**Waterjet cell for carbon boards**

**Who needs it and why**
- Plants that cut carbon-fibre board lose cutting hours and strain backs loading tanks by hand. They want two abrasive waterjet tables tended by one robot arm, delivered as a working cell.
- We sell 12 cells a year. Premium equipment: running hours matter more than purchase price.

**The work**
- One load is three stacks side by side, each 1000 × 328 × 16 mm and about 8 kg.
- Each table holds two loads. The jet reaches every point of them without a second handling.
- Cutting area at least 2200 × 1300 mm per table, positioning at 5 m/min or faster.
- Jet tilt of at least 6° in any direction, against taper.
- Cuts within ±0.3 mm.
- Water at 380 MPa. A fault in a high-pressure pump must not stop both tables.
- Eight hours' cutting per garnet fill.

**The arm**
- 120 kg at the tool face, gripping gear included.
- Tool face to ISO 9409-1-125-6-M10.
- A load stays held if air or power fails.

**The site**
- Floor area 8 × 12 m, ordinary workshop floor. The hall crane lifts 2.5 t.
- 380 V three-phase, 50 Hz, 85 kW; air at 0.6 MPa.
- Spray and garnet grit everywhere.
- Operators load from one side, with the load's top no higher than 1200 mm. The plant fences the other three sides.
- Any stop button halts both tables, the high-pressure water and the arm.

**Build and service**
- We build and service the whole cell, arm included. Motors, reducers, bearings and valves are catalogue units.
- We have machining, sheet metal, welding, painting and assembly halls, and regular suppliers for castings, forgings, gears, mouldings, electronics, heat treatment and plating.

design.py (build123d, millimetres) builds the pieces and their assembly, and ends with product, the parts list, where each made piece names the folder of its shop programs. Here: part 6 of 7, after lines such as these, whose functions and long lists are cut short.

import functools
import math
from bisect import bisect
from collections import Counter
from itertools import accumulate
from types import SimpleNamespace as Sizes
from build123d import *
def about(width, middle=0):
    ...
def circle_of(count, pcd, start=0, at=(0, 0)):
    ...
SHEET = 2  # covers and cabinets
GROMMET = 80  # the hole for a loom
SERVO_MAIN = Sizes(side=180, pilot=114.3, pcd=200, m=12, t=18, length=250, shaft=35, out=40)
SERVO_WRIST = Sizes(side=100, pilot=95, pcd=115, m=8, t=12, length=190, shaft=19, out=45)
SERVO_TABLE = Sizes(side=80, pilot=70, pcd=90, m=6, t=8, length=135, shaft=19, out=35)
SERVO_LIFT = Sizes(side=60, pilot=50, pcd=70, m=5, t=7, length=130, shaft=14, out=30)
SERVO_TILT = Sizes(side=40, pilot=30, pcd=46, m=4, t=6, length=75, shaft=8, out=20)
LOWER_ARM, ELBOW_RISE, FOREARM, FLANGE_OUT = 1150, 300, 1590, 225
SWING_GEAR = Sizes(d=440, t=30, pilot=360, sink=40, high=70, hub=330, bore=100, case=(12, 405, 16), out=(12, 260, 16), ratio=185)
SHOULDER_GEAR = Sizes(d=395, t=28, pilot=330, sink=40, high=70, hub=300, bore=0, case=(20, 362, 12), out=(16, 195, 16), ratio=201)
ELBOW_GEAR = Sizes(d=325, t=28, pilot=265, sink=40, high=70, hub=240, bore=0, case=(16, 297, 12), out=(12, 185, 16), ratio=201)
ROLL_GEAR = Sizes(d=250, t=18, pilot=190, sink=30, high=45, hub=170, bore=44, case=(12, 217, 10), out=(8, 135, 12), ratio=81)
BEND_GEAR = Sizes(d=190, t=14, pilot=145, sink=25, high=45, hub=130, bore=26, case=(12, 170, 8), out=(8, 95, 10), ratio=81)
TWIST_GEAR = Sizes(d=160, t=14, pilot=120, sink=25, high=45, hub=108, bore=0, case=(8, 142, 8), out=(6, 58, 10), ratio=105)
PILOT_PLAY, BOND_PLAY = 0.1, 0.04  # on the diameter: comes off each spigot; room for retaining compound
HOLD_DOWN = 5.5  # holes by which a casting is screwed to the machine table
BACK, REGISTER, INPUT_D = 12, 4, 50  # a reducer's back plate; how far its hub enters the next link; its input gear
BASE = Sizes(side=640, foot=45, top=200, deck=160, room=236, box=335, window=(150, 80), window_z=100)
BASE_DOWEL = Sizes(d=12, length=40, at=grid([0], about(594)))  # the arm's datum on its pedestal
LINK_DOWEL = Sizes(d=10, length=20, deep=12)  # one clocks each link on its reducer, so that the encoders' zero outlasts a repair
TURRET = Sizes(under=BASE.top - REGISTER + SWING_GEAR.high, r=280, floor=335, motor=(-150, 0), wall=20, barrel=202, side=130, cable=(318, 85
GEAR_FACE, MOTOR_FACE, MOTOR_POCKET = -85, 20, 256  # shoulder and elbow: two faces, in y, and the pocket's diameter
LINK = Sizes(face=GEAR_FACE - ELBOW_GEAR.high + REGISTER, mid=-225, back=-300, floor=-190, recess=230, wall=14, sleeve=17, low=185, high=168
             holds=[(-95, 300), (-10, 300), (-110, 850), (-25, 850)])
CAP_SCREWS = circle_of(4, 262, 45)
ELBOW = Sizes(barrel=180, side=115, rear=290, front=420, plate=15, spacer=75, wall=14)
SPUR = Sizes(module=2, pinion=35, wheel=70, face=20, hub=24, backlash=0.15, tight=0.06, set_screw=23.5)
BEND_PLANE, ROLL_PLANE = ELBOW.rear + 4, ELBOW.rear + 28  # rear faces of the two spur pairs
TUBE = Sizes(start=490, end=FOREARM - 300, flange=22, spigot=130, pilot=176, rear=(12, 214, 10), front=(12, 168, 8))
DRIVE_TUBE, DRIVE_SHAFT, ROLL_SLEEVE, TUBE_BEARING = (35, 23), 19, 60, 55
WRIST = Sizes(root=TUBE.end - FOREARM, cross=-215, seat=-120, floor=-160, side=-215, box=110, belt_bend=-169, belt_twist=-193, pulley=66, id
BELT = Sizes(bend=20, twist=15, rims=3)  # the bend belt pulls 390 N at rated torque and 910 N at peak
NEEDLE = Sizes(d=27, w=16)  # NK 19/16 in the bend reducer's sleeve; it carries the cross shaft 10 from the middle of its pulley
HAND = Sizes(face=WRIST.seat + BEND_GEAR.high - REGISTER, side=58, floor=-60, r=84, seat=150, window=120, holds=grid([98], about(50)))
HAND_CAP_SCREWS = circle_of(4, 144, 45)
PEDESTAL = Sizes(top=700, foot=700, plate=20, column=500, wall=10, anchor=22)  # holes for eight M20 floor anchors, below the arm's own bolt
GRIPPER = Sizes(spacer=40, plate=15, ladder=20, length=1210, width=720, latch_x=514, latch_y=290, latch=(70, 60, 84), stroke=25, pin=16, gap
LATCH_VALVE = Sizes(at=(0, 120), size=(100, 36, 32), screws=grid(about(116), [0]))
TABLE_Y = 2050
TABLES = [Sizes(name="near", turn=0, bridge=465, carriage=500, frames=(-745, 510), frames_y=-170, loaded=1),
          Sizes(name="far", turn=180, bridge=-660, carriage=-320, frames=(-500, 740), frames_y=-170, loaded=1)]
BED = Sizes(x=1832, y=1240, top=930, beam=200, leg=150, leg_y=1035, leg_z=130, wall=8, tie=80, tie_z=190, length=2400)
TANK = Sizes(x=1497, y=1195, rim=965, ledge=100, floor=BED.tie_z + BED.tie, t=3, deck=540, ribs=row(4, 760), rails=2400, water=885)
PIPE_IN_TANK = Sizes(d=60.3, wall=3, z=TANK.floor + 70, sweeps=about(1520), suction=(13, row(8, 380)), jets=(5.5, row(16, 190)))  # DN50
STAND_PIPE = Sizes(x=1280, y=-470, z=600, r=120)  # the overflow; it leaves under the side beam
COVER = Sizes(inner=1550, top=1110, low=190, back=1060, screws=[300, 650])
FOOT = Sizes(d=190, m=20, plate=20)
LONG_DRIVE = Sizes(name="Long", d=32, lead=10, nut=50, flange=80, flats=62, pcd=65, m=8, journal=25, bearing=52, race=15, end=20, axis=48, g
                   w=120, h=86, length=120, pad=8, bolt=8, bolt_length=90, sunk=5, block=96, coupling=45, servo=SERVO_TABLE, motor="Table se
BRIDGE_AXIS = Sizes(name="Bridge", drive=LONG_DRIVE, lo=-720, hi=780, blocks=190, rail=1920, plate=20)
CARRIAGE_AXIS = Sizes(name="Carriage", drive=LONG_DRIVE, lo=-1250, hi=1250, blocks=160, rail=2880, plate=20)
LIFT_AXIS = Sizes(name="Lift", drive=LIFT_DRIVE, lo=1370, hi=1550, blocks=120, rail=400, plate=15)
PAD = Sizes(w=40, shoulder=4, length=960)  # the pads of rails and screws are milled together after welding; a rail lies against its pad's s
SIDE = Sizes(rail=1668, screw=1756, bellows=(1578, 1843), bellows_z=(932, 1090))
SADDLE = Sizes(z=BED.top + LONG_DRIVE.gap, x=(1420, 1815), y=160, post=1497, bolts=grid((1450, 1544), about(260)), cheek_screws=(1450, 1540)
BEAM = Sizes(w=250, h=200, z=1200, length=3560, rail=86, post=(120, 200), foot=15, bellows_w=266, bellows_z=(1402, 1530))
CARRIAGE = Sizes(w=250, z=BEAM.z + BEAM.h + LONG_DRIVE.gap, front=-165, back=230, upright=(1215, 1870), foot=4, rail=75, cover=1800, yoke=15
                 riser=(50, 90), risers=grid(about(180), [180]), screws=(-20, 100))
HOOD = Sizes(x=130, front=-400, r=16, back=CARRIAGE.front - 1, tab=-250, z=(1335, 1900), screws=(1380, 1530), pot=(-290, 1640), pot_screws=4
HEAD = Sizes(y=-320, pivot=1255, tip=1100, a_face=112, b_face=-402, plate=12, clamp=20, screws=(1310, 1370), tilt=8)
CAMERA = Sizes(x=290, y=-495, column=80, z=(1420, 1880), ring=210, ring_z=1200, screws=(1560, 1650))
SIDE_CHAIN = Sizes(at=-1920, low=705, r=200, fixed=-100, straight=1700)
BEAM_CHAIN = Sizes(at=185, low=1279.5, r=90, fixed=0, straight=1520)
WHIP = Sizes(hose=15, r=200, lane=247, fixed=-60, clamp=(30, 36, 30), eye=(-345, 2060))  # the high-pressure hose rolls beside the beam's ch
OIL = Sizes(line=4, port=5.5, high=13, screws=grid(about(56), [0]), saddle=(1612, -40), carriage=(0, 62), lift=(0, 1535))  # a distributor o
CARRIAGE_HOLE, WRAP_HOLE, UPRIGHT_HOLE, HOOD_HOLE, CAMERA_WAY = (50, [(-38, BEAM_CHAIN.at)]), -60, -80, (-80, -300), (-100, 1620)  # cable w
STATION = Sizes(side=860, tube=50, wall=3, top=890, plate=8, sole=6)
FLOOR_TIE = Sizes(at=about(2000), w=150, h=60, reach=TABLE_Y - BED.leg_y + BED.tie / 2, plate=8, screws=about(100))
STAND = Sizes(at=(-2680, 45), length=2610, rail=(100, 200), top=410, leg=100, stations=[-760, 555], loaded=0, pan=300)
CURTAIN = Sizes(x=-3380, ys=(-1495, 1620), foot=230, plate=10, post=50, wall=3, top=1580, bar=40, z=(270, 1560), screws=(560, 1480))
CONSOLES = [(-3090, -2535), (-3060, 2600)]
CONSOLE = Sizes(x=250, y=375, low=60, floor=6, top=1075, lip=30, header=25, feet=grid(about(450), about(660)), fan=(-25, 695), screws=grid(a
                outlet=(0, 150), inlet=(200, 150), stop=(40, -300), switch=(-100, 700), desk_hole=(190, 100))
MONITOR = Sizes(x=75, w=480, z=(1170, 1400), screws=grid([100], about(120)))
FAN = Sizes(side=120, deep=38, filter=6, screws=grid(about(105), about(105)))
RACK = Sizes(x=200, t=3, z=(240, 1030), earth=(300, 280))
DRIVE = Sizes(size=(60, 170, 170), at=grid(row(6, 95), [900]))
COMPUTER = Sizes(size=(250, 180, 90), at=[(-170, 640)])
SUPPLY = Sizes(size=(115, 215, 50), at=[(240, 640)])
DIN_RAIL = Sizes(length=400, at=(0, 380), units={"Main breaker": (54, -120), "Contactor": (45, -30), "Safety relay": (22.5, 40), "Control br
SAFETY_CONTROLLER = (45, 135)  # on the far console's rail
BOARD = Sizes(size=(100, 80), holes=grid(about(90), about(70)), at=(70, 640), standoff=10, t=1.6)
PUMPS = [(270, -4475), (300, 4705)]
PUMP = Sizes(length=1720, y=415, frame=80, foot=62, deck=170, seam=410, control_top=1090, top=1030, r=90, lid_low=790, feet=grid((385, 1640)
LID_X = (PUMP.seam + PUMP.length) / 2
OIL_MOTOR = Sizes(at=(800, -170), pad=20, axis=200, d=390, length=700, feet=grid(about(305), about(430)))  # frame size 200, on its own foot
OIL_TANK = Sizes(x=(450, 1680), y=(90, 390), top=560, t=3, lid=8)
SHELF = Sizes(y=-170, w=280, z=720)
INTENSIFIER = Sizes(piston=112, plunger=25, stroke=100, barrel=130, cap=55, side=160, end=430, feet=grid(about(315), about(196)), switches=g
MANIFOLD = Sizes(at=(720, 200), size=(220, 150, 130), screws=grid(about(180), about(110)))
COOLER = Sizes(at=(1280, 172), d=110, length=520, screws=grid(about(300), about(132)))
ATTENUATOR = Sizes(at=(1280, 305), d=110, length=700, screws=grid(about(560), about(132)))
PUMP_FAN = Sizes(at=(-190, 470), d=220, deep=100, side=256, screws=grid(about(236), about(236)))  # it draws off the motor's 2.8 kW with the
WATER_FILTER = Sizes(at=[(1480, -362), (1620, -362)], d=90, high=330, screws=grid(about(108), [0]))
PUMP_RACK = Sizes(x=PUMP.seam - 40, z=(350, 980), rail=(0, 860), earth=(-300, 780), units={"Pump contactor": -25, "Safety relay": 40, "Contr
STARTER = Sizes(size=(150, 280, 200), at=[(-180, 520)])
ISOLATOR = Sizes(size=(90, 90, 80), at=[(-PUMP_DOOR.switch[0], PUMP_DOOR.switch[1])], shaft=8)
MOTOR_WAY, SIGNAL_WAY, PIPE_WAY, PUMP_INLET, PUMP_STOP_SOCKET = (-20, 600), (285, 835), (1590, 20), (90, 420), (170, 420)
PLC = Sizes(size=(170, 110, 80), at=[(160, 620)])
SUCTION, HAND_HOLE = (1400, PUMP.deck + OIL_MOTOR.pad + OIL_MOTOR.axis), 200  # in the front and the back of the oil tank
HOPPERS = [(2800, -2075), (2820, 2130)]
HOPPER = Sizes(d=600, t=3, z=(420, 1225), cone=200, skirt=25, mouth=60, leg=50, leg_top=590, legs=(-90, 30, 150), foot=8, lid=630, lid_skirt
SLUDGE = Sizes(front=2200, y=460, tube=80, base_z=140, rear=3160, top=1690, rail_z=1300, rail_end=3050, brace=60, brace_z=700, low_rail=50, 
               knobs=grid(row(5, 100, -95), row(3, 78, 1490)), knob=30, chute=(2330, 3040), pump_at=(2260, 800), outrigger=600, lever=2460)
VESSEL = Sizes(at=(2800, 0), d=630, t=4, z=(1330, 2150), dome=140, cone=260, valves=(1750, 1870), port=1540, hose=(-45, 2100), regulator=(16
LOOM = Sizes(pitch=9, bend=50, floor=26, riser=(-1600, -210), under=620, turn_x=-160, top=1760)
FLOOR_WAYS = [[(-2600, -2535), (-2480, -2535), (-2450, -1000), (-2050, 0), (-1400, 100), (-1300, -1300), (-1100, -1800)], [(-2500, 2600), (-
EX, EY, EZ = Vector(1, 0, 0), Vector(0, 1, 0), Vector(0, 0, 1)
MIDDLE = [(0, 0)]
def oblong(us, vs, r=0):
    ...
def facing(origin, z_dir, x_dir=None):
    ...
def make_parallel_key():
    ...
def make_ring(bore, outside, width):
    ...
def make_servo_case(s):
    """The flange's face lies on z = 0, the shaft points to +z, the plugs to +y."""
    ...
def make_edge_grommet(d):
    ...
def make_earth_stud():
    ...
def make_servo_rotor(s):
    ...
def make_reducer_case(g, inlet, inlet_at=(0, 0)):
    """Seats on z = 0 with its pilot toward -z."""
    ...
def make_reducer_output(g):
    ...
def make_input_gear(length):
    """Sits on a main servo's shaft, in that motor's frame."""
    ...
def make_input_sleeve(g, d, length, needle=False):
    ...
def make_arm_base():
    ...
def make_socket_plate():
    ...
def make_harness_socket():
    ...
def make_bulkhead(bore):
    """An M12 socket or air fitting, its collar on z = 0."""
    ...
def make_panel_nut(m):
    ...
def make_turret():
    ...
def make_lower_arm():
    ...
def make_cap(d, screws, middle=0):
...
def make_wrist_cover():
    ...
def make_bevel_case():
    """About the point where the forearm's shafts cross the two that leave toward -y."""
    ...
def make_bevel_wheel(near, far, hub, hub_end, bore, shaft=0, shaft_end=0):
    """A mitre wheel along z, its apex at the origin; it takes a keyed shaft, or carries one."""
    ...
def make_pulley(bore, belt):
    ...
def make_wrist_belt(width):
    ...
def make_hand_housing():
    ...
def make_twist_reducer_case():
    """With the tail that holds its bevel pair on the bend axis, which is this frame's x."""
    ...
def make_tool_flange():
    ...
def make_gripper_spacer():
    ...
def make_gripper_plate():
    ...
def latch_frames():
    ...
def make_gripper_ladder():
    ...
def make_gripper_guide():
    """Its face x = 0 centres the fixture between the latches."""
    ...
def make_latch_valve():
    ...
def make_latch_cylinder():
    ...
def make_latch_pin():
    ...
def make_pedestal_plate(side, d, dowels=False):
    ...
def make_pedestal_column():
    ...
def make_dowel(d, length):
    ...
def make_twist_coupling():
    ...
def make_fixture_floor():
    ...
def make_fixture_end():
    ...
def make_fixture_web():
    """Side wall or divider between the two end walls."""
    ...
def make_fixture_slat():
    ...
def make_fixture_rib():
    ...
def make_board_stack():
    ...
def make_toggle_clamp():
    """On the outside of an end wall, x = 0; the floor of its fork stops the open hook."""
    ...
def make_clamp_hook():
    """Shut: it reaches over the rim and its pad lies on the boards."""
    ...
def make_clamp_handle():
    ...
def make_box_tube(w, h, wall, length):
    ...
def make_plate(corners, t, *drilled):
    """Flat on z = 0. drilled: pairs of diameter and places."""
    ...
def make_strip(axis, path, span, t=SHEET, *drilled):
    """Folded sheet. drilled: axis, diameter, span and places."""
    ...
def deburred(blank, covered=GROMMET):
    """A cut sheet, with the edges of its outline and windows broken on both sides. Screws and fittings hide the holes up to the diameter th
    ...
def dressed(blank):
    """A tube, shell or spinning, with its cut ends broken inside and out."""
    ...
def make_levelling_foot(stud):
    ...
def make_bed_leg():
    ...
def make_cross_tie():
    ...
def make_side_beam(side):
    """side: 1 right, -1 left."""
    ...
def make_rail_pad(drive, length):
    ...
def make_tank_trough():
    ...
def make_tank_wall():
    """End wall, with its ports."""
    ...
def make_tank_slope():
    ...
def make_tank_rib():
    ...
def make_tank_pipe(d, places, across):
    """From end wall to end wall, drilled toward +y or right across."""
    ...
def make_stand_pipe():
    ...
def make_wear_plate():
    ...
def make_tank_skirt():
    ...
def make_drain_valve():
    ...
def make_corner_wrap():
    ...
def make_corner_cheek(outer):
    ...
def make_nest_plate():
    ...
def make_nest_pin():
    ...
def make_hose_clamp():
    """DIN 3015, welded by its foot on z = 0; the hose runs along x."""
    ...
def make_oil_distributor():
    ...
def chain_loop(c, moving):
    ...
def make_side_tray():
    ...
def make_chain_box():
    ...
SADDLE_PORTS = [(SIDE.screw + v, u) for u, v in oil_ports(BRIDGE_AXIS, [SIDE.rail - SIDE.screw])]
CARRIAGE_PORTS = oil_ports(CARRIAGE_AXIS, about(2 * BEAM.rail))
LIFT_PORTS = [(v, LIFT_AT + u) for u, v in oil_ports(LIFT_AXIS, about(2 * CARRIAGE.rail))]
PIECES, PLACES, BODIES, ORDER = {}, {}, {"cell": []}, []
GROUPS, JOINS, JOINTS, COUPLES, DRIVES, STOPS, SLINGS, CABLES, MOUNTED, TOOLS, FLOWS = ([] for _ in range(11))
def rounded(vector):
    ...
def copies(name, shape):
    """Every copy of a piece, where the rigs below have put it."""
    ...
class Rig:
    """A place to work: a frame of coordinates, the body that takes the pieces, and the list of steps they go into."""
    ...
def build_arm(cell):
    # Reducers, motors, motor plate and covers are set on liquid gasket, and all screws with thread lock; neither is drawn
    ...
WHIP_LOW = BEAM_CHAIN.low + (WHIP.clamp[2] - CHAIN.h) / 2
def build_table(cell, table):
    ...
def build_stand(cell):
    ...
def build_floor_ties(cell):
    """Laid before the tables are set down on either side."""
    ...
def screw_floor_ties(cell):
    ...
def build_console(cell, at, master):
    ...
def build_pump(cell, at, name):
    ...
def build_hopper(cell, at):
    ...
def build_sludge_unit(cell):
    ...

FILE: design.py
# Supply rails and what hangs on them
#   380 V three-phase with neutral, 100 A, inlet of each pump -> breaker with lockable handle -> contactor -> soft starter -> 37 kW motor, 70 A. 6 A breaker -> filter fan, and PLC with its 24 V 2 A supply
#     -> directional valve, touch panel, start and off buttons, safety relay. The PLC turns the intensifier round at its two stroke switches, reads the water's pressure,
#     and stops the motor on low inlet water and on low or hot oil.
#   380 V three-phase with neutral, 25 A, inlet of each console -> lockable main switch -> breaker -> contactor -> six servo drives at 230 V, 15 A peak each: right and left bridge, carriage,
#     lift (with its brake), tilt A and B. One hybrid cable takes power, encoder and brake from each drive to its motor.
#   24 V, 10 A, from the console's supply behind its 6 A breaker -> computer 2.5 A, monitor 1 A, fan, camera, safety relay, interface board 2 A, and one half of the light curtain.
#     The board reads four limit switches and switches lubricator and tower light, and, through contacts of the safety relay, water valve and garnet feeder.
#   One two-channel stop loop serves the cell. The safety controller in the far console reads the curtain's receiver and all four stop buttons, the other three through the loop's cables.
#     It drops the safety relay of each console (contactor, torque-off of the drives, water valve, garnet feeder) and of each pump (contactor, and dump valve, which lets the 380 MPa off),
#     and the stop and fence inputs of the arm's controller, which it reaches through the stop socket on the arm's base and the controller's own harness.
#   The arm's controller, 380 V 5 kVA, with its drives, breaker and overload trips, stands outside the cell. The base's two large sockets feed a hybrid cable for each of the six motors with their brakes and encoders,
#     and the 24 V cable of the latch valve and the latches' reed switches. The valve draws the four pins back; without current or air their springs keep them out.
#   A cable is drawn as one; it holds all the cores of its circuit, out and back.
#   Earth goes from each inlet to a stud on its rack, 16 mm2 in a pump, and from there to the door and the table's bed; each motor cable has its earth core.
#   The shop's air, 0.6 MPa, plugs into the regulators of the hoppers and the sludge unit, and into the air inlet on the arm's base. The water valves take it ahead of the hoppers' regulators.
#   Water at 380 MPa comes from the attenuator of each pump.
ARM_CABLE, SERVO_CABLE, SIGNAL, CLEAR_HOSE, AIR_HOSE, PIPE, EARTH_WIRE, OIL_LINE = "#3570b4 rubber", "#4a4a4e rubber", "#a8a8ac rubber", "#ececf0 rubber", "#3c78b8 rubber", "stainless steel", "#7ab020 rubber", "#d8c890 rubber"


def on(piece, index=0):
    """The rig of one copy, in the piece's own coordinates."""
    name = f"{piece}-{index + 1}"
    return Rig(PLACES[piece][index], next(body for body, names in BODIES.items() if name in names))


def via(rig, *corners, bend=0):
    return [(rig.body, Vector(rig.point(*p)), bend) for p in corners]


def lay(d, corners, finish="black rubber"):
    """A cable from corner to corner, bent at 3.2 diameters unless a corner asks for more."""
    corners = [c for c, last in zip(corners, [None, *corners]) if not last or (c[1] - last[1]).length > 1]
    legs = [b[1] - a[1] for a, b in zip(corners, corners[1:])]
    cuts = [0, *((c[2] or 3.2 * d) * math.tan(math.radians(a.get_angle(b) / 2)) for c, a, b in zip(corners[1:], legs, legs[1:])), 0]
    room = [1, *(min(1, (leg.length - 0.5) / (a + b + 1e-6)) for leg, a, b in zip(legs, cuts, cuts[1:])), 1]
    through = []
    for k, (body, p, _) in enumerate(corners):
        sides = [(legs[i], sign) for i, sign in ((k - 1, -1), (k, 1)) if 0 <= i < len(legs)]
        for leg, sign in sides if cuts[k] > 0.5 else sides[:1]:
            way = leg.normalized()
            through.append([body, [round(v, 1) for v in p + way * (sign * cuts[k] * min(room[k:k + 2]))], rounded(way)])
    CABLES.append({"d": d, "finish": finish, "through": through})


def strand(trunk, u, v):
    """One cable of a loom, u pitches to the left of its middle and v above it where it starts."""
    ways = [(b[1] - a[1]).normalized() for a, b in zip(trunk, trunk[1:])]
    aside, laid = (EZ.cross(ways[0]) * u + EZ * v) * LOOM.pitch, []
    for (body, p, bend), a, b in zip(trunk, [ways[0], *ways], [*ways, ways[-1]]):
        mitre = (a + b).normalized()
        inward = aside.dot((b - a * a.dot(b)).normalized()) if a.dot(b) < 0.9999 else 0
        laid.append((body, p + aside - a * (aside.dot(mitre) / a.dot(mitre)), (bend or LOOM.bend) - inward))
        aside -= mitre * (2 * aside.dot(mitre))
    return laid


def plug(piece, index, s, side, lead):
    """The last two corners of a motor's cable: into the back, front or top of its plug."""
    across, stator = s.pcd - 2.3 * s.m, -0.78 * s.length
    y, z, way = {"back": (0.08, 0, -EZ), "front": (0.08, 0.35, EZ), "top": (0.16, 0.175, EY)}[side]
    mouth = Vector(0, across / 2 + y * s.side, stator + z * s.side)
    return via(on(piece + " case", index), mouth + way * lead, mouth)


def terminal(unit, k=0, upper=False, shift=0):
    (u, v), (w, h, deep) = unit.at[k], unit.size
    return u - 0.175 * w, v + (0.25 if upper else -0.25) * h + shift, deep


def out_of(rack, at, depth):
    return via(rack, at, (*at[:2], depth))


def wire(rack, d, a, b, depth):
    lay(d, out_of(rack, a, depth) + out_of(rack, b, depth)[::-1], SERVO_CABLE)


def earth(site, inlet, rack, at, door, d):
    """From the inlet to the stud on the rack, which is welded to the cabinet, and on to the door's own stud."""
    lay(d, via(inlet, (0, 14, -30), (0, 14, -90)) + via(site, (rack - 70, *at), (rack - 16, *at)), EARTH_WIRE)
    lay(4, via(site, (rack - 16, *at), (rack - 110, *at), (door + 150, at[0], at[1] - 160), (door + 60, *at), (door + 16, *at)), EARTH_WIRE)

def wire_arm(base, turret, lower, elbow):
    bore = lambda x, y, socket: via(base, (26 - BASE.box, socket, BASE.window_z), (-150, socket, BASE.window_z), (x, y, BASE.window_z), (x, y, 230))
    lay(14, bore(-25, 20, 46) + via(turret, (-25, 20, 340), (-25, 20, 400), (-42, 20, 470), (-42, 20, 660)) + plug("Main servo", 0, SERVO_MAIN, "back", 130), ARM_CABLE)
    lay(14, bore(20, 25, 30) + via(turret, (20, 25, 340), (20, 25, 410), (180, TURRET.cable[1], 410), (*TURRET.cable, 460)) + plug("Main servo", 1, SERVO_MAIN, "front", 67), ARM_CABLE)
    (x0, z0), (x1, z1), outside = *LINK.ports, LINK.harness
    trunk = bore(0, -22, -38) + via(turret, (0, -22, 340), (0, -22, 390), (-42, -22, 450), (-42, -130, 480), (-42, -300, 440), (130, -400, 380)) \
        + via(lower, (0, outside, -250), (0, outside, 150), (x0, outside - 8, z0), (x0, LINK.mid, z0), (x1, LINK.mid, z1), (x1, outside - 8, z1), (0, outside, LOWER_ARM - 150), (0, outside, LOWER_ARM + 120)) \
        + via(elbow, (-60, -420, 280), (-250, -250, 330), (-250, 0, 330), (-120, 0, 330))
    for (u, v), tail in (((0.6, -0.6), via(elbow, (-70, 40, 300), (-70, 160, 260), (-190, 190, 60)) + plug("Main servo", 2, SERVO_MAIN, "top", 60)),
                         ((0.6, 0.6), plug("Wrist servo", 0, SERVO_WRIST, "back", 110)), ((-0.6, -0.6), plug("Wrist servo", 1, SERVO_WRIST, "back", 110)),
                         ((-0.6, 0.6), plug("Wrist servo", 2, SERVO_WRIST, "back", 70))):
        lay(11, strand(trunk, u, v) + tail, ARM_CABLE)
    # The gripper's cable and air hose are coiled ones that stretch with roll, bend and twist; drawn straight
    forearm, hand, valve, (w, deep, h) = on("Forearm"), on("Hand housing"), on("Latch valve"), LATCH_VALVE.size
    inlet = via(on("Air inlet"), (0, 0, -14), (0, 0, -120))
    for start, side, finish in ((strand(trunk, 0, 1.6), 1, ARM_CABLE), (inlet + strand(trunk, 0, -1.6)[1:], -1, AIR_HOSE)):
        z = 5 * side
        lay(8, start + via(elbow, (-60, -150, ELBOW_RISE + z), (ELBOW.front, -150, ELBOW_RISE - 60 + z)) + via(forearm, (760, -95, z - 40), (TUBE.end - 100, -95, z - 60), (TUBE.end + 20, -120, z - 125))
            + via(hand, (HAND.seat - 40, z - 60, -100)) + via(valve, (20 * side, 0, h + 45), (20 * side, 0, h)), finish)
    lay(5, via(on("Stop socket", 2), (0, 0, -14), (0, 0, -80)) + via(base, (80 - BASE.box, -38, BASE.window_z + 16), (26 - BASE.box, -38, BASE.window_z + 16)), SIGNAL)
    for k, place in enumerate(latch_frames()):
        latch, (x, y, _) = on("Latch cylinder", k), place.position
        for d, v, finish in ((6, -6, AIR_HOSE), (4, 6, ARM_CABLE)):  # air, and the reed switches
            u, lane = -math.copysign(w / 2, x), math.copysign(8, y)
            lay(d, via(valve, (u, lane, 20 + v), (u * 3, lane, 20 + v)) + via(latch, (-200, v, -50), (-100, v, -26), (112, v, -26), (112, v, 40), (GRIPPER.latch[0], v, 40)), finish)


def wire_console(k, site):
    """Inside the cabinet; gives the rig of its rack and where its board and safety relay take their cables."""
    rack, (_, z), units = site.at(facing((RACK.x, 0, 0), -EX, -EY)), DIN_RAIL.at, DIN_RAIL.units
    breaker, contactor, relay, control = ([(u, z + v, 55) for v in (34, -34)] for _, u in units.values())
    board = lambda u, v: (BOARD.at[0] + u, BOARD.at[1] + v, BOARD.standoff + BOARD.t)
    switch = on("Main switch", k)
    lay(14, via(on("Mains inlet", k), (0, 0, -30), (0, 0, -330)) + via(switch, (-12, 0, -150), (-12, 0, -70)), SERVO_CABLE)
    lay(14, via(switch, (12, 0, -70), (12, 0, -190)) + out_of(rack, breaker[1], 190)[::-1], SERVO_CABLE)
    wire(rack, 10, breaker[0], contactor[0], 120)
    wire(rack, 7, breaker[0], control[1], 150)
    wire(rack, 7, control[0], terminal(SUPPLY), 130)
    earth(site, on("Mains inlet", k), RACK.x, RACK.earth, SHEET - CONSOLE.x, 6)
    for n in range(len(DRIVE.at)):
        wire(rack, 8, contactor[1], terminal(DRIVE, n, True), 260)
        wire(rack, 5, terminal(COMPUTER, 0, True), terminal(DRIVE, n, True, 20), 230)
        wire(rack, 4, relay[0], terminal(DRIVE, n, True, -20), 245)
    for end in (terminal(COMPUTER), relay[0], board(-30, 33)):
        wire(rack, 5, terminal(SUPPLY, 0, True), end, 140)
    wire(rack, 6, terminal(COMPUTER, 0, True, -15), board(15, 33), 125)
    wire(rack, 4, relay[1], contactor[1], 105)
    for u in (10, 40):  # water valve and garnet feeder
        wire(rack, 4, board(u, -33), relay[0], 115)
    lay(4, out_of(rack, terminal(SUPPLY, 0, True, 20), 120) + via(on("Cabinet fan", k), (0, 0, 96), (0, 0, FAN.filter + FAN.deep)), SERVO_CABLE)
    stop_input = (SAFETY_CONTROLLER[1], z + 34, 55) if k else relay[0]
    lay(5, out_of(rack, stop_input, 290) + via(on("Stop button", k), (0, 0, -330), (0, 0, -45)), SERVO_CABLE)
    lay(7, out_of(rack, terminal(COMPUTER, 0, True, 20), 280) + via(site, (-80, 100, 1040), (190, 100, 1040), (190, 100, 1300), (MONITOR.x + 35, 100, 1300)), SERVO_CABLE)
    desk = CONSOLE.top + 10
    for lead, y in ((via(on("Keyboard", k), (75, 100, 8), (190, 100, 8)), 109), (via(on("Mouse", k), (55, 0, 7), (130, 45, 7), (290, 150, 7)), 91)):
        lay(3.5, lead + via(site, (190, y, desk + 10), (190, y, 1050), (-60, y, 1050)) + out_of(rack, terminal(COMPUTER, 0, True, y - 90), 260)[::-1])
    curtain, outlet = on("Curtain " + ("sender", "receiver")[k]), CONSOLE.outlet[1]
    lay(5, out_of(rack, stop_input if k else terminal(SUPPLY, 0, True, -20), 120) + via(site, (80, -26, outlet), (CONSOLE.x + 40, -26, outlet), (CONSOLE.x + 40, -26, 3), (CONSOLE.x + 40, (1 - 2 * k) * (CONSOLE.y + 200), 3))
        + via(curtain, (0, 260, 3), (0, 190, 15), (0, 45, 15), (0, 45, CURTAIN.z[0])), CLEAR_HOSE)
    return rack, board, relay


def wire_pump(k, site):
    """Gives the corners of its high-pressure line as far as the floor."""
    rack, (_, z), lid = site.at(facing((PUMP_RACK.x, 0, 0), -EX, -EY)), PUMP_RACK.rail, OIL_TANK.top + OIL_TANK.lid
    contactor, relay, control = ([(u, z + v, 55) for v in (34, -34)] for u in PUMP_RACK.units.values())
    lay(24, via(on("Mains inlet", 2 + k), (0, 0, -30), (0, 0, -120)) + out_of(rack, terminal(ISOLATOR), 290)[::-1], SERVO_CABLE)
    lay(24, out_of(rack, terminal(ISOLATOR, 0, True), 250) + via(rack, (contactor[0][0] - 80, z + 100, 250)) + out_of(rack, contactor[0], 170)[::-1], SERVO_CABLE)
    lay(8, via(on("Stop socket", k), (0, 0, -14), (0, 0, -60)) + via(site, (PUMP_STOP_SOCKET[0], 340, 960)) + out_of(rack, relay[0], 150)[::-1], SIGNAL)
    wire(rack, 4, terminal(PLC, 0, True, -10), relay[0], 120)
    earth(site, on("Mains inlet", 2 + k), PUMP_RACK.x, PUMP_RACK.earth, 0, 8)
    wire(rack, 22, contactor[1], terminal(STARTER, 0, True), 285)
    lay(22, out_of(rack, terminal(STARTER), 290) + via(site, (80, *MOTOR_WAY), (520, *MOTOR_WAY), (680, OIL_MOTOR.at[1], MOTOR_WAY[1]), (OIL_MOTOR.at[0] + 60, OIL_MOTOR.at[1], MOTOR_WAY[1])), SERVO_CABLE)
    wire(rack, 6, contactor[0], control[0], 130)
    wire(rack, 6, control[1], terminal(PLC, 0, True), 130)
    wire(rack, 4, relay[1], contactor[1], 105)
    wire(rack, 4, terminal(PLC), terminal(STARTER, 0, True, 30), 230)
    for end, (piece, index, behind) in zip((terminal(PLC), terminal(PLC), relay[0], terminal(PLC, 0, True)), (("Start button", k, 45), ("Off button", k, 45), ("Stop button", 2 + k, 45), ("Touch panel", k, 40))):
        lay(4, out_of(rack, end, 140) + via(on(piece, index), (0, 0, -behind - 50), (0, 0, -behind)), SERVO_CABLE)
    x, y = MANIFOLD.at
    lay(6, out_of(rack, terminal(PLC, 0, True, 10), 240) + via(site, (130, *SIGNAL_WAY), (480, *SIGNAL_WAY), (520, y, lid + 175), (x - 150, y, lid + 175)), SERVO_CABLE)
    sensors = (("Stroke switch", 2 * k, 45), ("Stroke switch", 2 * k + 1, 45), ("Water switch", k, 55), ("Oil switch", k, 60), ("Pressure transducer", k, 70), ("Dump valve", k, 150))
    for n, ((piece, index, high), way) in enumerate(zip(sensors, circle_of(6, 28, 0, SIGNAL_WAY))):
        unit, start = on(piece, index), relay[1] if piece == "Dump valve" else terminal(PLC, 0, False, 4 * n - 10)
        over = 950 - unit.point(0, 0, 0)[2] + site.point(0, 0, 0)[2]
        lay(5, out_of(rack, start, 240) + via(site, (130, *way), (440, *way), (455, way[0], 950)) + via(unit, (0, 0, over), (0, 0, high)), SIGNAL)
    way = (MOTOR_WAY[0] + 22, MOTOR_WAY[1])
    lay(6, out_of(rack, control[1], 240) + via(site, (130, *way), (460, *way), (520, 55, 635), (1560, 55, 635)) + via(on("Pump fan", k), (0, 0, -PUMP_FAN.deep - 50), (0, 0, -PUMP_FAN.deep)), SERVO_CABLE)
    dump = on("Dump valve", k)
    lay(8, via(site, (x + 75, y + 45, 680), (x + 130, y + 45, 680), (x + 190, y + 45, 835)) + via(dump, (-200, -50, 126), (-70, 0, 126), (-27, 0, 126)))
    lay(10, via(dump, (27, 0, 36), (80, 0, 36)) + via(site, (1704, 345, 745), (1704, 345, 300), (1704, 26, 281), (PUMP.length + 60, 26, 281)), CLEAR_HOSE)
    ram, axis, pump = SHELF.z + INTENSIFIER.side / 2, lid + 80, (SUCTION[0], OIL_MOTOR.at[1])
    lay(38, via(site, (pump[0], OIL_TANK.y[0] + OIL_TANK.t - 15, SUCTION[1]), (pump[0], pump[1] + 95, SUCTION[1])))
    lay(20, via(site, (*pump, SUCTION[1] + 95), (*pump, 610), (pump[0], 30, 610), (x, 30, 610), (x, y - 75, 610)))
    for port, reach, end in ((40, 55, -100), (-40, 10, 100)):
        lay(16, via(site, (x + port, y - 75, 675), (x + port, reach, 675), (LID_X + end, reach, ram), (LID_X + end, SHELF.y + 68, ram)))
    lay(20, via(site, (x + 75, COOLER.at[1], axis), (COOLER.at[0] - COOLER.length / 2, COOLER.at[1], axis)))
    lay(20, via(site, (COOLER.at[0] + COOLER.length / 2, COOLER.at[1], axis), (1620, COOLER.at[1], axis), (1620, 140, lid + 10), (1620, 140, 400)))
    for y, z, x, over, port in ((24, 256, 1695, 730, 1500), (6, 284, 1670, 755, 1060)):  # cooling water, in and out
        lay(14, via(site, (PUMP.length + 60, y, z), (x, y, z), (x, y, over), (port, COOLER.at[1], over + 25), (port, COOLER.at[1], axis + COOLER.d / 2)), AIR_HOSE)
    (first, front), (second, _), top = *WATER_FILTER.at, PUMP.deck + WATER_FILTER.high
    lay(14, via(site, (PUMP.length + 60, 0, 260), (1660, 0, 260), (1660, -270, 260), (1692, front, 330), (1702, front, top - 25), (second + 45, front, top - 25)), AIR_HOSE)
    lay(14, via(site, (second - 45, front, top - 25), (first + 45, front, top - 25)), AIR_HOSE)
    inlet, ends = ATTENUATOR.at[0] - ATTENUATOR.length / 2, INTENSIFIER.end + INTENSIFIER.cap + 55
    for sign in (1, -1):
        lay(12, via(site, (first, front, top), (first, front, 720), (LID_X + sign * (ends - 15), front, ram), (LID_X + sign * (ends - 15), SHELF.y - 18, ram)), AIR_HOSE)
        corner = LID_X + sign * (ends + 50)
        lay(6.35, via(site, (LID_X + sign * ends, SHELF.y, ram), (corner, SHELF.y, ram), (corner, 360, ram), (inlet - 60, 360, ram), (inlet - 60, ATTENUATOR.at[1], axis), (inlet, ATTENUATOR.at[1], axis)), PIPE)
    return via(site, (inlet + ATTENUATOR.length, ATTENUATOR.at[1], axis), (1700, ATTENUATOR.at[1], axis), (1700, 40, axis), (PIPE_WAY[0], 40, 400), (*PIPE_WAY, 300), (*PIPE_WAY, 8))


def wire_table(k, table, t, console, pump, hopper):
    (rack, board, relay), bed, z, low = wire_console(k, console), t.bed, LOOM.floor, BEAM_CHAIN.low + 2
    side, beam, (hole_x, hole_y) = SIDE_CHAIN, BEAM_CHAIN, CARRIAGE_HOLE[1][0]
    side_loop, beam_loop = chain_loop(side, table.bridge) + side.r, chain_loop(beam, table.carriage) + beam.r
    outlet, upper = CONSOLE.outlet[1], side.low + 2 * side.r
    floor = via(console, (60, 0, outlet), (CONSOLE.x + 60, 0, outlet)) + via(Rig(), *((*p, z) for p in FLOOR_WAYS[k]))
    rise = via(bed, (-1400, LOOM.riser[1], z), (*LOOM.riser, z), (*LOOM.riser, LOOM.under), (side.at, LOOM.riser[1], LOOM.under), (side.at, LOOM.riser[1], side.low + 2)) \
        + via(bed, (side.at, side_loop, side.low + 2), bend=side.r - 1) + via(t.bridge, (side.at, side_loop - table.bridge, upper), bend=side.r - 1) + via(t.bridge, (side.at, WRAP_HOLE, upper), (side.at, WRAP_HOLE, low), (-1840, WRAP_HOLE, low))
    across = via(t.bridge, (LOOM.turn_x, WRAP_HOLE, low), (LOOM.turn_x, beam.at, low)) + via(t.bridge, (beam_loop, beam.at, low), bend=beam.r - 1) \
        + via(t.carriage, (beam_loop - table.carriage, beam.at, beam.low + 2 * beam.r), bend=beam.r - 1) + via(t.carriage, (hole_x, hole_y, beam.low + 2 * beam.r), (hole_x, hole_y, 1570))
    over = via(t.carriage, (hole_x, hole_y, LOOM.top), (UPRIGHT_HOLE, 60, LOOM.top), (UPRIGHT_HOLE, -190, LOOM.top))
    trunk = floor + rise + across + over
    housing, carriage = len(floor + rise), len(floor + rise + across)
    drive = lambda n: out_of(rack, terminal(DRIVE, n), 210) + via(rack, (DRIVE.at[n][0] / 4, outlet, 210))
    signal = lambda u, v: out_of(rack, board(u, v), 185) + via(rack, (u, outlet, 185))
    guarded = lambda u: out_of(rack, relay[1], 185) + via(rack, (u, outlet, 185))
    limit = lambda n: via(on("Limit switch", 4 * k + n), (0, 0, -70), (0, 0, -45))
    lift = lambda *corners: via(t.lift, *corners)
    jet = lambda *corners: via(t.tilt_b, *corners)

    for n, sign in enumerate((1, -1)):  # the two sides of the bed
        x, end = sign * SIDE.screw, BED.length / 2 + 19
        lay(8, drive(n) + strand(floor, 2.6 * sign, 0.5) + via(bed, (-900, 350, 6), (sign * 1300, 850, 6), (sign * 1600, 850, 100), (sign * 1600, end, 100), (x, end, 500))
            + plug("Table servo", 3 * k + n, SERVO_TABLE, "back", 140), SERVO_CABLE)
        lay(4, signal(10 * n - 30, -33) + strand(floor, 2.6 * sign, -0.5) + via(bed, (-1100, -500, 6), (sign * 1300, -850, 6), (sign * 1600, -850, 100), (sign * 1600, -end, 100), (x - 36, -end, 500), (x - 36, -end, BED.top + LONG_DRIVE.pad + 11))
            + limit(n), SIGNAL)
    stud = (BED.tie / 2 + BED.leg / 2 - BED.x + 16, LOOM.riser[1] - 80, BED.tie_z + BED.tie / 2)
    lay(6, via(console, (RACK.x - 16, *RACK.earth), (-20, *RACK.earth), (-20, 14, outlet + 22)) + strand(floor, 1.5, 2.4) + via(bed, (-1450, stud[1], 60), (-1600, *stud[1:]), stud), EARTH_WIRE)
    gap = -(BEAM.length / 2 + 22)
    lay(8, drive(2) + strand(trunk[:housing], 1.5, 0.5) + via(t.bridge, (gap, WRAP_HOLE, low), (gap, WRAP_HOLE, 1492)) + plug("Table servo", 3 * k + 2, SERVO_TABLE, "back", 120), SERVO_CABLE)
    lay(5, signal(20, -33) + strand(trunk[:housing], 1.5, 1.5) + via(t.bridge, (gap, WRAP_HOLE, low), (gap, WRAP_HOLE, 1510)) + via(on("Light stem", k), (0, 0, -50), (0, 0, -14)), SIGNAL)
    lay(5, signal(30, -33) + strand(trunk[:housing - 1], -1.5, 1.5)[:-1] + via(t.bridge, (side.at, WRAP_HOLE, 1200)) + via(on("Lubricator", k), (0, 0, -60), (0, 0, 0)), SIGNAL)
    lay(4, signal(-10, -33) + strand(trunk[:housing], -1.5, -1.5) + via(t.bridge, (-gap, WRAP_HOLE, low), (-gap, -36, BEAM.z + BEAM.h + LONG_DRIVE.pad + 11)) + limit(2), SIGNAL)
    lay(6, out_of(rack, terminal(COMPUTER, 0, False, 15), 185) + via(rack, (-60, outlet, 185)) + strand(trunk[:carriage], -1.5, 0.5) + via(t.carriage, (hole_x, hole_y, CAMERA_WAY[1]), (60, 100, CAMERA_WAY[1]), (60, *CAMERA_WAY))
        + via(on("Camera column", k), (0, CAMERA_WAY[0] - CAMERA.y, CAMERA_WAY[1]), (0, 0, CAMERA_WAY[1]), (0, 0, 1500)), SIGNAL)
    lay(8, drive(3) + strand(trunk, 0.5, 0.5) + via(t.carriage, (UPRIGHT_HOLE, -300, LOOM.top)) + plug("Lift servo", k, SERVO_LIFT, "top", 65), SERVO_CABLE)
    lay(4, signal(0, -33) + strand(trunk, 1.5, -1.5) + via(t.carriage, (-104, -205, 1700), (-104, -176, 1238)) + limit(3), SIGNAL)
    drop = lambda y: via(t.carriage, (UPRIGHT_HOLE, y, LOOM.top))
    lay(6, drive(4) + strand(trunk, -0.5, 0.5) + drop(-320) + lift((120, HEAD.y, 1600), (120, HEAD.y, 1320)) + plug("Tilt servo", 2 * k, SERVO_TILT, "top", 40), SERVO_CABLE)
    lay(6, drive(5) + strand(trunk, 0.5, -0.5) + drop(-380) + lift((0, -385, 1600), (0, -385, 1322)) + plug("Tilt servo", 2 * k + 1, SERVO_TILT, "top", 42), SERVO_CABLE)
    lay(5, guarded(10) + strand(trunk, -0.5, 1.5) + drop(-300) + lift((-80, HEAD.y, 1600)) + jet((-80, 0, 185), (-31, 0, 185)), SIGNAL)
    cap, pot = (*HOOD_HOLE, HOOD.z[1]), on("Garnet pot", k)
    lay(5, guarded(20) + strand(trunk, 0.5, 1.5) + drop(HOOD_HOLE[1] + 10) + lift((cap[0], cap[1] + 10, cap[2] - 40), (cap[0], cap[1] + 10, cap[2] + 25)) + via(pot, (-75, 0, 285), (-75, 0, 131)), SIGNAL)
    joins = len(floor) + 1
    # Water: steel tube where it lies still, 420 MPa hose where it bends (radius 200 at least). Their unions and clips are left out
    water, lane, tray, whip_loop = strand(trunk, -0.5, -0.5), side.at + 27, side.low + 2, chain_loop(beam, table.carriage) + WHIP.r
    start, end, foot = via(bed, (lane, side.fixed - 20, tray)), via(t.bridge, (lane, -15, upper)), via(t.bridge, (WHIP.fixed - 30, WHIP.lane, WHIP_LOW))
    lay(6.35, wire_pump(k, pump) + via(bed, ((1300, -1100)[k], -1000, 8), (-1200, -400, 8)) + water[joins - 1:joins + 3] + via(bed, (lane, LOOM.riser[1], tray)) + start, PIPE)
    lay(WHIP.hose, start + via(bed, (lane, side_loop, tray), bend=side.r - 1) + via(t.bridge, (lane, side_loop - table.bridge, upper), bend=side.r - 1) + end, CLEAR_HOSE)
    lay(6.35, end + via(t.bridge, (lane, WRAP_HOLE, upper), (lane, WRAP_HOLE, low - 24), (LOOM.turn_x, WRAP_HOLE, low - 24), (LOOM.turn_x, WHIP.lane - 90, low - 24), (LOOM.turn_x, WHIP.lane, WHIP_LOW)) + foot, PIPE)
    high = WHIP_LOW + 2 * WHIP.r
    lay(WHIP.hose, foot + via(t.bridge, (whip_loop, WHIP.lane, WHIP_LOW), bend=WHIP.r - 1) + via(t.carriage, (whip_loop - table.carriage, WHIP.lane, high), bend=WHIP.r - 1)
        + via(t.carriage, (-330, WHIP.lane, high), bend=WHIP.r) + via(t.lift, (-330, *WHIP.eye), bend=WHIP.r) + lift((HOOD.x - 8, *WHIP.eye)), CLEAR_HOSE)
    lay(6.35, lift((HOOD.x - 8, *WHIP.eye), (HOOD.x + 45, *WHIP.eye), (HOOD.x + 45, HEAD.y - 58, 1700), (HOOD.x + 45, HEAD.y - 58, 1320), (70, HEAD.y - 58, 1320), (70, HEAD.y - 58, 1367))
        + jet((70, 0, 112), (17, 0, 112)), PIPE)  # its last run is a coil that springs as the head tilts; drawn plain
    to_table = via(bed, (2000 * (1 - 2 * k), 100, 8), (-1200, 100, 8))
    lay(8, via(on("Air regulator", k), (28, 0, 62), (110, 0, 62), (110, 8 - HOPPER.regulator[1], 62)) + via(hopper, (-300, -620, 8)) + to_table + strand(trunk, 0.5, -1.5)[joins - 1:] + drop(-280)
        + lift((0, HEAD.y, 1620)) + jet((0, 0, 290), (0, 0, 240)), CLEAR_HOSE)
    lay(8, via(hopper, (0, 0, HOPPER.z[0] - HOPPER.cone - HOPPER.t - 100), (0, 0, 8)) + to_table + strand(trunk, -0.5, -1.5)[joins - 1:] + drop(HOOD_HOLE[1]) + lift((*cap[:2], cap[2] - 40), (*cap[:2], cap[2] + 40))
        + via(pot, (-45, 0, 300), (-45, 0, 200)), CLEAR_HOSE)
    lay(8, via(pot, (-45, 0, -150), (-45, 0, -300)) + jet((-130, 0, -72), (-15, 0, -72)), CLEAR_HOSE)
    lay(40, via(on("Drain valve", 8 * k + 7), (0, 0, 70), (0, 0, 192)) + via(bed, (-1692, -STAND_PIPE.y, 22), (-1400, -STAND_PIPE.y, 22)))  # the overflow ends over the shop's floor drain

    # Oil: a line to each of the four distributors, and from there to the blocks and nuts of its slide
    down = lambda y: via(t.bridge, (gap, y, low + 22))
    mains = [via(t.bridge, (-1850, y, low + 22)) + down(y) + tail for y, tail in ((WRAP_HOLE - 5, via(t.bridge, (-gap, WRAP_HOLE - 5, low + 22), (-gap, WRAP_HOLE, 1120))), (WRAP_HOLE + 5, via(t.bridge, (gap, WRAP_HOLE, 1120))))]
    mains += [strand(trunk[:carriage], 1.5, -0.5)[housing - 1:-1] + via(t.carriage, (hole_x, hole_y - 10, CARRIAGE.z + CARRIAGE_AXIS.plate + OIL.high)),
              strand(trunk, -1.5, -0.5)[housing - 1:] + drop(-265) + lift((-40, -265, 1620))]
    slides = [(SADDLE_PORTS, OIL.saddle, BRIDGE_AXIS)] * 2 + [(CARRIAGE_PORTS, OIL.carriage, CARRIAGE_AXIS), (LIFT_PORTS, OIL.lift, LIFT_AXIS)]
    for n, (main, (ports, (u, v), axis), at) in enumerate(zip(mains, slides, circle_of(4, 10, 45))):
        body = on("Oil distributor", 4 * k + n)
        inlet = via(body, (0, 0, 70), (0, 0, 20)) if n < 2 else via(body, (0, 45, OIL.high), (0, 10, OIL.high))
        lay(OIL.line, via(on("Lubricator", k), (*at, 0), (*at, -55)) + main + inlet, OIL_LINE)
        for x, y in ((x - u, y - v) for x, y in ports):
            outlet = max(-16, min(16, x / 5)), math.copysign(10, y), OIL.high
            lay(OIL.line, via(body, outlet, (x, y, OIL.high), (x, y, -axis.plate)), OIL_LINE)


def wire_stop_loop(consoles):
    """From the safety controller to the far console's own relay, the near console, both pumps and the arm."""
    racks = [site.at(facing((RACK.x, 0, 0), -EX, -EY)) for site in consoles]
    z, outlet, ground = DIN_RAIL.at[1], CONSOLE.outlet[1], Rig()
    relay, controller = ([(u, z + v, 55) for v in (34, -34)] for u in (DIN_RAIL.units["Safety relay"][1], SAFETY_CONTROLLER[1]))
    wire(racks[1], 5, terminal(SUPPLY, 0, True, -20), controller[0], 130)
    wire(racks[1], 5, controller[1], relay[1], 110)

    def leave(k, y):
        return out_of(racks[k], (relay, controller)[k][1], 150) + via(consoles[k], (50, y, outlet - 26), (CONSOLE.x + 25, y, outlet - 26), (CONSOLE.x + 25, y, 4))

    def arrive(index, drop):
        socket = on("Stop socket", index)
        x, y, _ = socket.point(0, 0, drop)
        return via(ground, (x, y, 4)) + via(socket, (0, 0, drop), (0, 0, 20))

    under, tie = STAND.at[0], FLOOR_TIE.at[0]
    lay(8, leave(1, -9) + via(ground, (under, 2400, 4), (under, -2400, 4)) + leave(0, 5)[::-1], SIGNAL)
    lay(8, leave(1, 0) + via(ground, (under + 12, 2400, 4), (under + 12, 450, 4), (tie - 160, 450, 4), (tie - 90, 450, 66), (tie + 90, 450, 66), (tie + 160, 450, 4), (-120, 450, 4)) + arrive(2, 100), SIGNAL)
    for k, start in enumerate((leave(0, -5), leave(1, 9))):
        x = PUMPS[k][0] + PUMP_STOP_SOCKET[0]
        way = [(-2450, -2500), (-2400, -2000), (x, -2000)] if k == 0 else [(-2500, 2660), (x, 2660)]
        lay(8, start + via(ground, *((*p, 4) for p in way)) + arrive(k, 70), SIGNAL)


def pipe_sludge_unit(cell):
    """The pump draws from both tanks and fills the vessel; the grit settles there, and clear water goes back from its top to the sweep pipes."""
    x, crown, pump = VESSEL.at[0], VESSEL.z[1] + VESSEL.dome + VESSEL.t + 30, on("Diaphragm pump")
    (near_drain, *near_returns), (far_drain, *far_returns) = ([via(on("Drain valve", first + k), (0, 0, 420), (0, 0, 70)) for k in range(3)] for first in (0, 12))
    near_tee, far_tee = via(cell, (2300, -1600, 18)), via(cell, (2010, 900, 18))
    lay(32, near_drain[::-1] + via(cell, (2060, 300 - TABLE_Y, 18), (2060, 350, 18)) + via(pump, (-200, -100, 40), (-28, -100, 40)), CLEAR_HOSE)
    lay(32, far_drain[::-1] + via(cell, (2150, TABLE_Y - 300, 18), (2150, 1400, 18)) + via(pump, (0, 330, 40), (0, 165, 40)), CLEAR_HOSE)
    lay(40, via(on("Side socket"), (0, 0, 100), (0, 0, 230)) + via(cell, (2750, -590, 700), (3450, -560, 800), (3450, -520, 60), (2800, -400, 22), bend=300) + via(cell, (2500, 200, 22), (2500, 700, 22), (2500, 800, 400))
        + via(pump, (200, 0, 350), (28, 0, 350)))
    lay(32, via(on("Plain socket", 1), (0, 0, 30), (0, 0, 100)) + via(cell, (3270, -470, VESSEL.hose[1] - 30), (3280, -530, 900), (3230, -720, 18), bend=300) + near_tee, CLEAR_HOSE)
    lay(32, via(cell, (x, 0, crown), (x, 0, crown + 150), (2480, -420, 2230)) + via(cell, (2010, -540, 1760), bend=400) + via(cell, (2010, -540, 18)) + far_tee, CLEAR_HOSE)
    for branch in (near_tee + via(cell, (2200, -1700, 18), (2200, -2560, 18)) + near_returns[0], near_tee + near_returns[1], far_tee + far_returns[0], far_tee + via(cell, (2010, 2500, 18)) + far_returns[1]):
        lay(32, branch, CLEAR_HOSE)
    bank, lever = SLUDGE.front - SLUDGE.tube / 2 + 55, on("Dump lever valve")
    lay(10, via(on("Sludge regulator"), (0, 0, 112), (0, 0, 160)) + via(cell, (bank + 70, 100, 1560), (bank, 100, 1560)), AIR_HOSE)
    lay(10, via(cell, (bank, 130, 1400), (bank + 60, 130, 1400), (bank + 60, 380, 1200), (bank + 60, 380, 620)) + via(pump, (170, -200, 190), (170, 0, 190), (70, 0, 190)), AIR_HOSE)
    lay(8, via(cell, (bank, 130, 1500), (bank + 90, 130, 1500)) + via(lever, (-100, -60, 160), (-100, 0, 160), (-34, 0, 160)), AIR_HOSE)
    mouth = VESSEL.z[0] - VESSEL.cone - VESSEL.t - 55
    lay(8, via(lever, (0, -34, 140), (0, -100, 140)) + via(cell, (2370, 300, 1400), (2370, 0, mouth), (x - 45, 0, mouth)), AIR_HOSE)


if __name__ == "__main__":
    cell = Rig()
    build_floor_ties(cell)
    tables = [build_table(cell, table) for table in TABLES]
    screw_floor_ties(cell)
    build_stand(cell)
    consoles = [build_console(cell, at, at is CONSOLES[1]) for at in CONSOLES]
    pumps = [build_pump(cell, at, table.name + " pump") for at, table in zip(PUMPS, TABLES)]
    hoppers = [build_hopper(cell, at) for at in HOPPERS]
    build_sludge_unit(cell)
    arm = build_arm(cell)
    wire_arm(*arm)
    for k, units in enumerate(zip(TABLES, tables, consoles, pumps, hoppers)):
        wire_table(k, *units)
    wire_stop_loop(consoles)
    pipe_sludge_unit(cell)
    assembly = Compound(children=[
        *copies("Edge grommet", make_edge_grommet(GROMMET)),  # Edge grommet
        *copies("Earth stud", make_earth_stud()),  # Earth stud
        *copies("Parallel key", make_parallel_key()),  # Parallel key
        *copies("Pedestal foot", deburred(make_pedestal_plate(PEDESTAL.foot, PEDESTAL.anchor))),  # Pedestal foot
        *copies("Pedestal column", make_pedestal_column()),  # Pedestal column
        *copies("Pedestal top", deburred(make_pedestal_plate(PEDESTAL.top, 20, True))),  # Pedestal top
        *copies("Base dowel", make_dowel(BASE_DOWEL.d, BASE_DOWEL.length)),  # Base dowel
        *copies("Link dowel", make_dowel(LINK_DOWEL.d, LINK_DOWEL.length)),  # Link dowel
        *copies("Arm base", make_arm_base()),  # Arm base
        *copies("Socket plate", deburred(make_socket_plate())),  # Socket plate
        *copies("Harness socket", make_harness_socket()),  # Harness socket
        *copies("Stop socket", make_bulkhead(10)),  # Stop socket
        *copies("Air inlet", make_bulkhead(8)),  # Air inlet
        *copies("Socket nut", make_panel_nut(48)),  # Socket nut
        *copies("Turret", make_turret()),  # Turret
        *copies("Lower arm", make_lower_arm()),  # Lower arm
        *copies("Joint cap", deburred(make_cap(290, CAP_SCREWS, 22.3))),  # Joint cap
        *copies("Harness clamp", make_harness_clamp()),  # Harness clamp
        *copies("Port grommet", make_port_grommet()),  # Port grommet
        *copies("Sealing plug", make_dowel(HOLD_DOWN, 8)),  # Sealing plug
        *copies("Elbow housing", make_elbow_housing()),  # Elbow housing
        *copies("Harness guard", deburred(make_harness_guard())),  # Harness guard
        *copies("Motor plate", make_motor_plate()),  # Motor plate
        *copies("Motor spacer", make_motor_spacer()),  # Motor spacer
        *copies("Roll adapter", make_roll_adapter()),  # Roll adapter
        *copies("Forearm", make_forearm()),  # Forearm
        *copies("Wrist housing", make_wrist_housing()),  # Wrist housing
        *copies("Wrist cover", deburred(make_wrist_cover())),  # Wrist cover
        *copies("Hand housing", make_hand_housing()),  # Hand housing
        *copies("Hand cap", deburred(make_cap(2 * HAND.r - 2, HAND_CAP_SCREWS))),  # Hand cap
        *copies("Tool flange", make_tool_flange()),  # Tool flange
        *copies("Main servo case", make_servo_case(SERVO_MAIN)),  # Main servo case
        *copies("Main servo rotor", make_servo_rotor(SERVO_MAIN)),  # Main servo rotor
        *copies("Wrist servo case", make_servo_case(SERVO_WRIST)),  # Wrist servo case
        *copies("Wrist servo rotor", make_servo_rotor(SERVO_WRIST)),  # Wrist servo rotor
        *copies("Swing reducer case", make_reducer_case(SWING_GEAR, INPUT_D, TURRET.motor)),  # Swing reducer case
        *copies("Swing reducer output", make_reducer_output(SWING_GEAR)),  # Swing reducer output
        *copies("Swing reducer input", make_input_gear(TURRET.floor - TURRET.under - SWING_GEAR.sink + BACK)),  # Swing reducer input
        *copies("Shoulder reducer case", make_reducer_case(SHOULDER_GEAR, INPUT_D)),  # Shoulder reducer case
        *copies("Shoulder reducer output", make_reducer_output(SHOULDER_GEAR)),  # Shoulder reducer output
        *copies("Shoulder reducer input", make_input_gear(MOTOR_FACE - GEAR_FACE - SHOULDER_GEAR.sink + BACK)),  # Shoulder reducer input
        *copies("Elbow reducer case", make_reducer_case(ELBOW_GEAR, INPUT_D)),  # Elbow reducer case
        *copies("Elbow reducer output", make_reducer_output(ELBOW_GEAR)),  # Elbow reducer output
        *copies("Elbow reducer input", make_input_gear(MOTOR_FACE - GEAR_FACE - ELBOW_GEAR.sink + BACK)),  # Elbow reducer input
        *copies("Roll reducer case", make_reducer_case(ROLL_GEAR, ROLL_SLEEVE)),  # Roll reducer case
        *copies("Roll reducer output", make_reducer_output(ROLL_GEAR)),  # Roll reducer output
        *copies("Roll reducer input", make_input_sleeve(ROLL_GEAR, ROLL_SLEEVE, ELBOW.front - ROLL_PLANE)),  # Roll reducer input
        *copies("Bend reducer case", make_reducer_case(BEND_GEAR, DRIVE_TUBE[0])),  # Bend reducer case
        *copies("Bend reducer output", make_reducer_output(BEND_GEAR)),  # Bend reducer output
        *copies("Bend reducer input", make_input_sleeve(BEND_GEAR, DRIVE_TUBE[0], WRIST.seat + BEND_END, True)),  # Bend reducer input
        *copies("Needle bearing", make_ring(DRIVE_SHAFT + 0.04, NEEDLE.d, NEEDLE.w)),  # Needle bearing
        *copies("Twist reducer case", make_twist_reducer_case()),  # Twist reducer case
        *copies("Twist reducer output", make_reducer_output(TWIST_GEAR)),  # Twist reducer output
        *copies("Twist reducer input", make_bevel_wheel(22, 32, 32, 44, 0, 20, HAND.seat - TWIST_GEAR.sink + BACK)),  # Twist reducer input
        *copies("Twist reducer side gear", make_bevel_wheel(22, 32, 32, 44, DRIVE_SHAFT + BOND_PLAY)),  # Twist reducer side gear
        *copies("Wrist pinion", make_spur_gear(SPUR.pinion, SERVO_WRIST.shaft, SPUR.hub)),  # Wrist pinion
        *copies("Roll wheel", make_spur_gear(SPUR.wheel, ROLL_SLEEVE - SPUR.tight)),  # Roll wheel
        *copies("Bend wheel", make_spur_gear(SPUR.wheel, DRIVE_TUBE[0] - SPUR.tight)),  # Bend wheel
        *copies("Tube bearing inner", make_ring(35, 43, 10)),  # Tube bearing inner

        *copies("Tube bearing outer", make_ring(43.1, TUBE_BEARING, 10)),  # Tube bearing outer
        *copies("Bend tube", make_drive_shaft(*BEND_TUBE)),  # Bend tube
        *copies("Twist shaft", make_drive_shaft(*TWIST_SHAFT)),  # Twist shaft
        *copies("Cross shaft", make_drive_shaft(*CROSS_SHAFT)),  # Cross shaft
        *copies("Twist coupling", make_twist_coupling()),  # Twist coupling
        *copies("Bevel box case", make_bevel_case()),  # Bevel box case
        *copies("Bevel box outer input", make_bevel_wheel(28, 35, 48, 48, DRIVE_TUBE[0])),  # Bevel box outer input
        *copies("Bevel box inner input", make_bevel_wheel(15, 21, 30, 33, DRIVE_SHAFT)),  # Bevel box inner input
        *copies("Bevel box outer output", make_bevel_wheel(28, 35, 48, 48, 20, DRIVE_TUBE[0], BEND_END)),  # Bevel box outer output
        *copies("Bevel box inner output", make_bevel_wheel(15, 21, 30, 27, 0, DRIVE_SHAFT, TWIST_END)),  # Bevel box inner output
        *copies("Bend pulley", make_pulley(DRIVE_TUBE[0], BELT.bend)),  # Bend pulley
        *copies("Twist pulley", make_pulley(DRIVE_SHAFT, BELT.twist)),  # Twist pulley
        *copies("Bend belt", make_wrist_belt(BELT.bend)),  # Bend belt
        *copies("Twist belt", make_wrist_belt(BELT.twist)),  # Twist belt
        *copies("Bend idler", make_idler(WRIST.floor - WRIST.belt_bend, BELT.bend)),  # Bend idler
        *copies("Twist idler", make_idler(WRIST.floor - WRIST.belt_twist, BELT.twist)),  # Twist idler
        *copies("Shaft bush", make_ring(DRIVE_SHAFT + 0.06, DRIVE_TUBE[1] - 0.1, 20)),  # Shaft bush
        *copies("Gripper spacer", make_gripper_spacer()),  # Gripper spacer
        *copies("Gripper plate", deburred(make_gripper_plate())),  # Gripper plate
        *copies("Gripper ladder", deburred(make_gripper_ladder())),  # Gripper ladder
        *copies("Gripper guide", make_gripper_guide()),  # Gripper guide
        *copies("Latch valve", make_latch_valve()),  # Latch valve
        *copies("Latch cylinder", make_latch_cylinder()),  # Latch cylinder
        *copies("Latch pin", make_latch_pin()),  # Latch pin
        *copies("Fixture floor", deburred(make_fixture_floor())),  # Fixture floor
        *copies("Fixture end", deburred(make_fixture_end())),  # Fixture end
        *copies("Fixture web", deburred(make_fixture_web())),  # Fixture web
        *copies("Fixture rib", deburred(make_fixture_rib())),  # Fixture rib
        *copies("Fixture slat", deburred(make_fixture_slat())),  # Fixture slat
        *copies("Board stack", make_board_stack()),  # Board stack
        *copies("Toggle clamp", make_toggle_clamp()),  # Toggle clamp
        *copies("Clamp hook", make_clamp_hook()),  # Clamp hook
        *copies("Clamp handle", make_clamp_handle()),  # Clamp handle
        *copies("Middle clamp handle", make_clamp_handle()),  # Middle clamp handle
        *copies("Levelling foot", make_levelling_foot(190)),  # Levelling foot
        *copies("Foot nut", make_panel_nut(FOOT.m)),  # Foot nut
        *copies("Foot plate", deburred(make_plate(oblong(about(BED.leg), about(BED.leg), 16), FOOT.plate, (FOOT.m, MIDDLE)))),  # Foot plate
        *copies("Bed leg", make_bed_leg()),  # Bed leg
        *copies("Right side beam", dressed(make_side_beam(1))),  # Right side beam
        *copies("Left side beam", dressed(make_side_beam(-1))),  # Left side beam
        *copies("Side tie", make_box_tube(BED.tie, BED.tie, 5, 2 * BED.leg_y - BED.leg)),  # Side tie
        *copies("Cross tie", make_cross_tie()),  # Cross tie
        *copies("Tank bearer", make_box_tube(BED.tie, BED.tie, 5, 2 * BED.x - BED.leg - BED.tie)),  # Tank bearer
        *copies("Side tray", deburred(make_side_tray())),  # Side tray
        *copies("Hose clamp", make_hose_clamp()),  # Hose clamp
        *copies("Oil distributor", make_oil_distributor()),  # Oil distributor
        *copies("Chain box", deburred(make_chain_box())),  # Chain box
        *copies("Tank trough", deburred(make_tank_trough())),  # Tank trough
        *copies("Tank wall", deburred(make_tank_wall())),  # Tank wall
        *copies("Tank ledge", deburred(make_strip("Y", [(TANK.x + TANK.t, TANK.rim - TANK.t), (SIDE.bellows[0] + TANK.t, TANK.rim - TANK.t), (SIDE.bellows[0] + TANK.t, SADDLE.z - 5)], about(2 * COVER.back - 10), TANK.t))),  # Tank ledge
        *copies("Tank skirt", deburred(make_tank_skirt())),  # Tank skirt
        *copies("Tank slope", deburred(make_tank_slope())),  # Tank slope
        *copies("Tank rib", deburred(make_tank_rib())),  # Tank rib
        *copies("Suction pipe", make_tank_pipe(*PIPE_IN_TANK.suction, True)),  # Suction pipe
        *copies("Sweep pipe", make_tank_pipe(*PIPE_IN_TANK.jets, False)),  # Sweep pipe
        *copies("Stand pipe", dressed(make_stand_pipe())),  # Stand pipe
        *copies("Tank rail", dressed(make_box_tube(STATION.tube, STATION.tube, STATION.wall, TANK.rails))),  # Tank rail
        *copies("Wear plate", deburred(make_wear_plate())),  # Wear plate
        *copies("Drain valve", make_drain_valve()),  # Drain valve
        *copies("Frame rail", dressed(make_box_tube(STATION.tube, STATION.tube, STATION.wall, STATION.side))),  # Frame rail
        *copies("Frame cross rail", make_box_tube(STATION.tube, STATION.tube, STATION.wall, STATION.side - 2 * STATION.tube)),  # Frame cross rail
        *copies("Frame leg", make_box_tube(STATION.tube, STATION.tube, STATION.wall, STATION.top - STATION.plate - STATION.tube - STATION.sole - TANK.deck)),  # Frame leg
        *copies("Frame sole", deburred(make_plate(oblong(about(STATION.tube + 16), about(STATION.side + 16), 6), STATION.sole))),  # Frame sole
        *copies("Nest plate", deburred(make_nest_plate())),  # Nest plate
        *copies("Nest pin", make_nest_pin()),  # Nest pin
        *copies("Corner wrap", deburred(make_corner_wrap())),  # Corner wrap
        *copies("Corner outer cheek", deburred(make_corner_cheek(True))),  # Corner outer cheek
        *copies("Corner inner cheek", deburred(make_corner_cheek(False))),  # Corner inner cheek
        *copies("Long rail pad", make_rail_pad(LONG_DRIVE, PAD.length)),  # Long rail pad
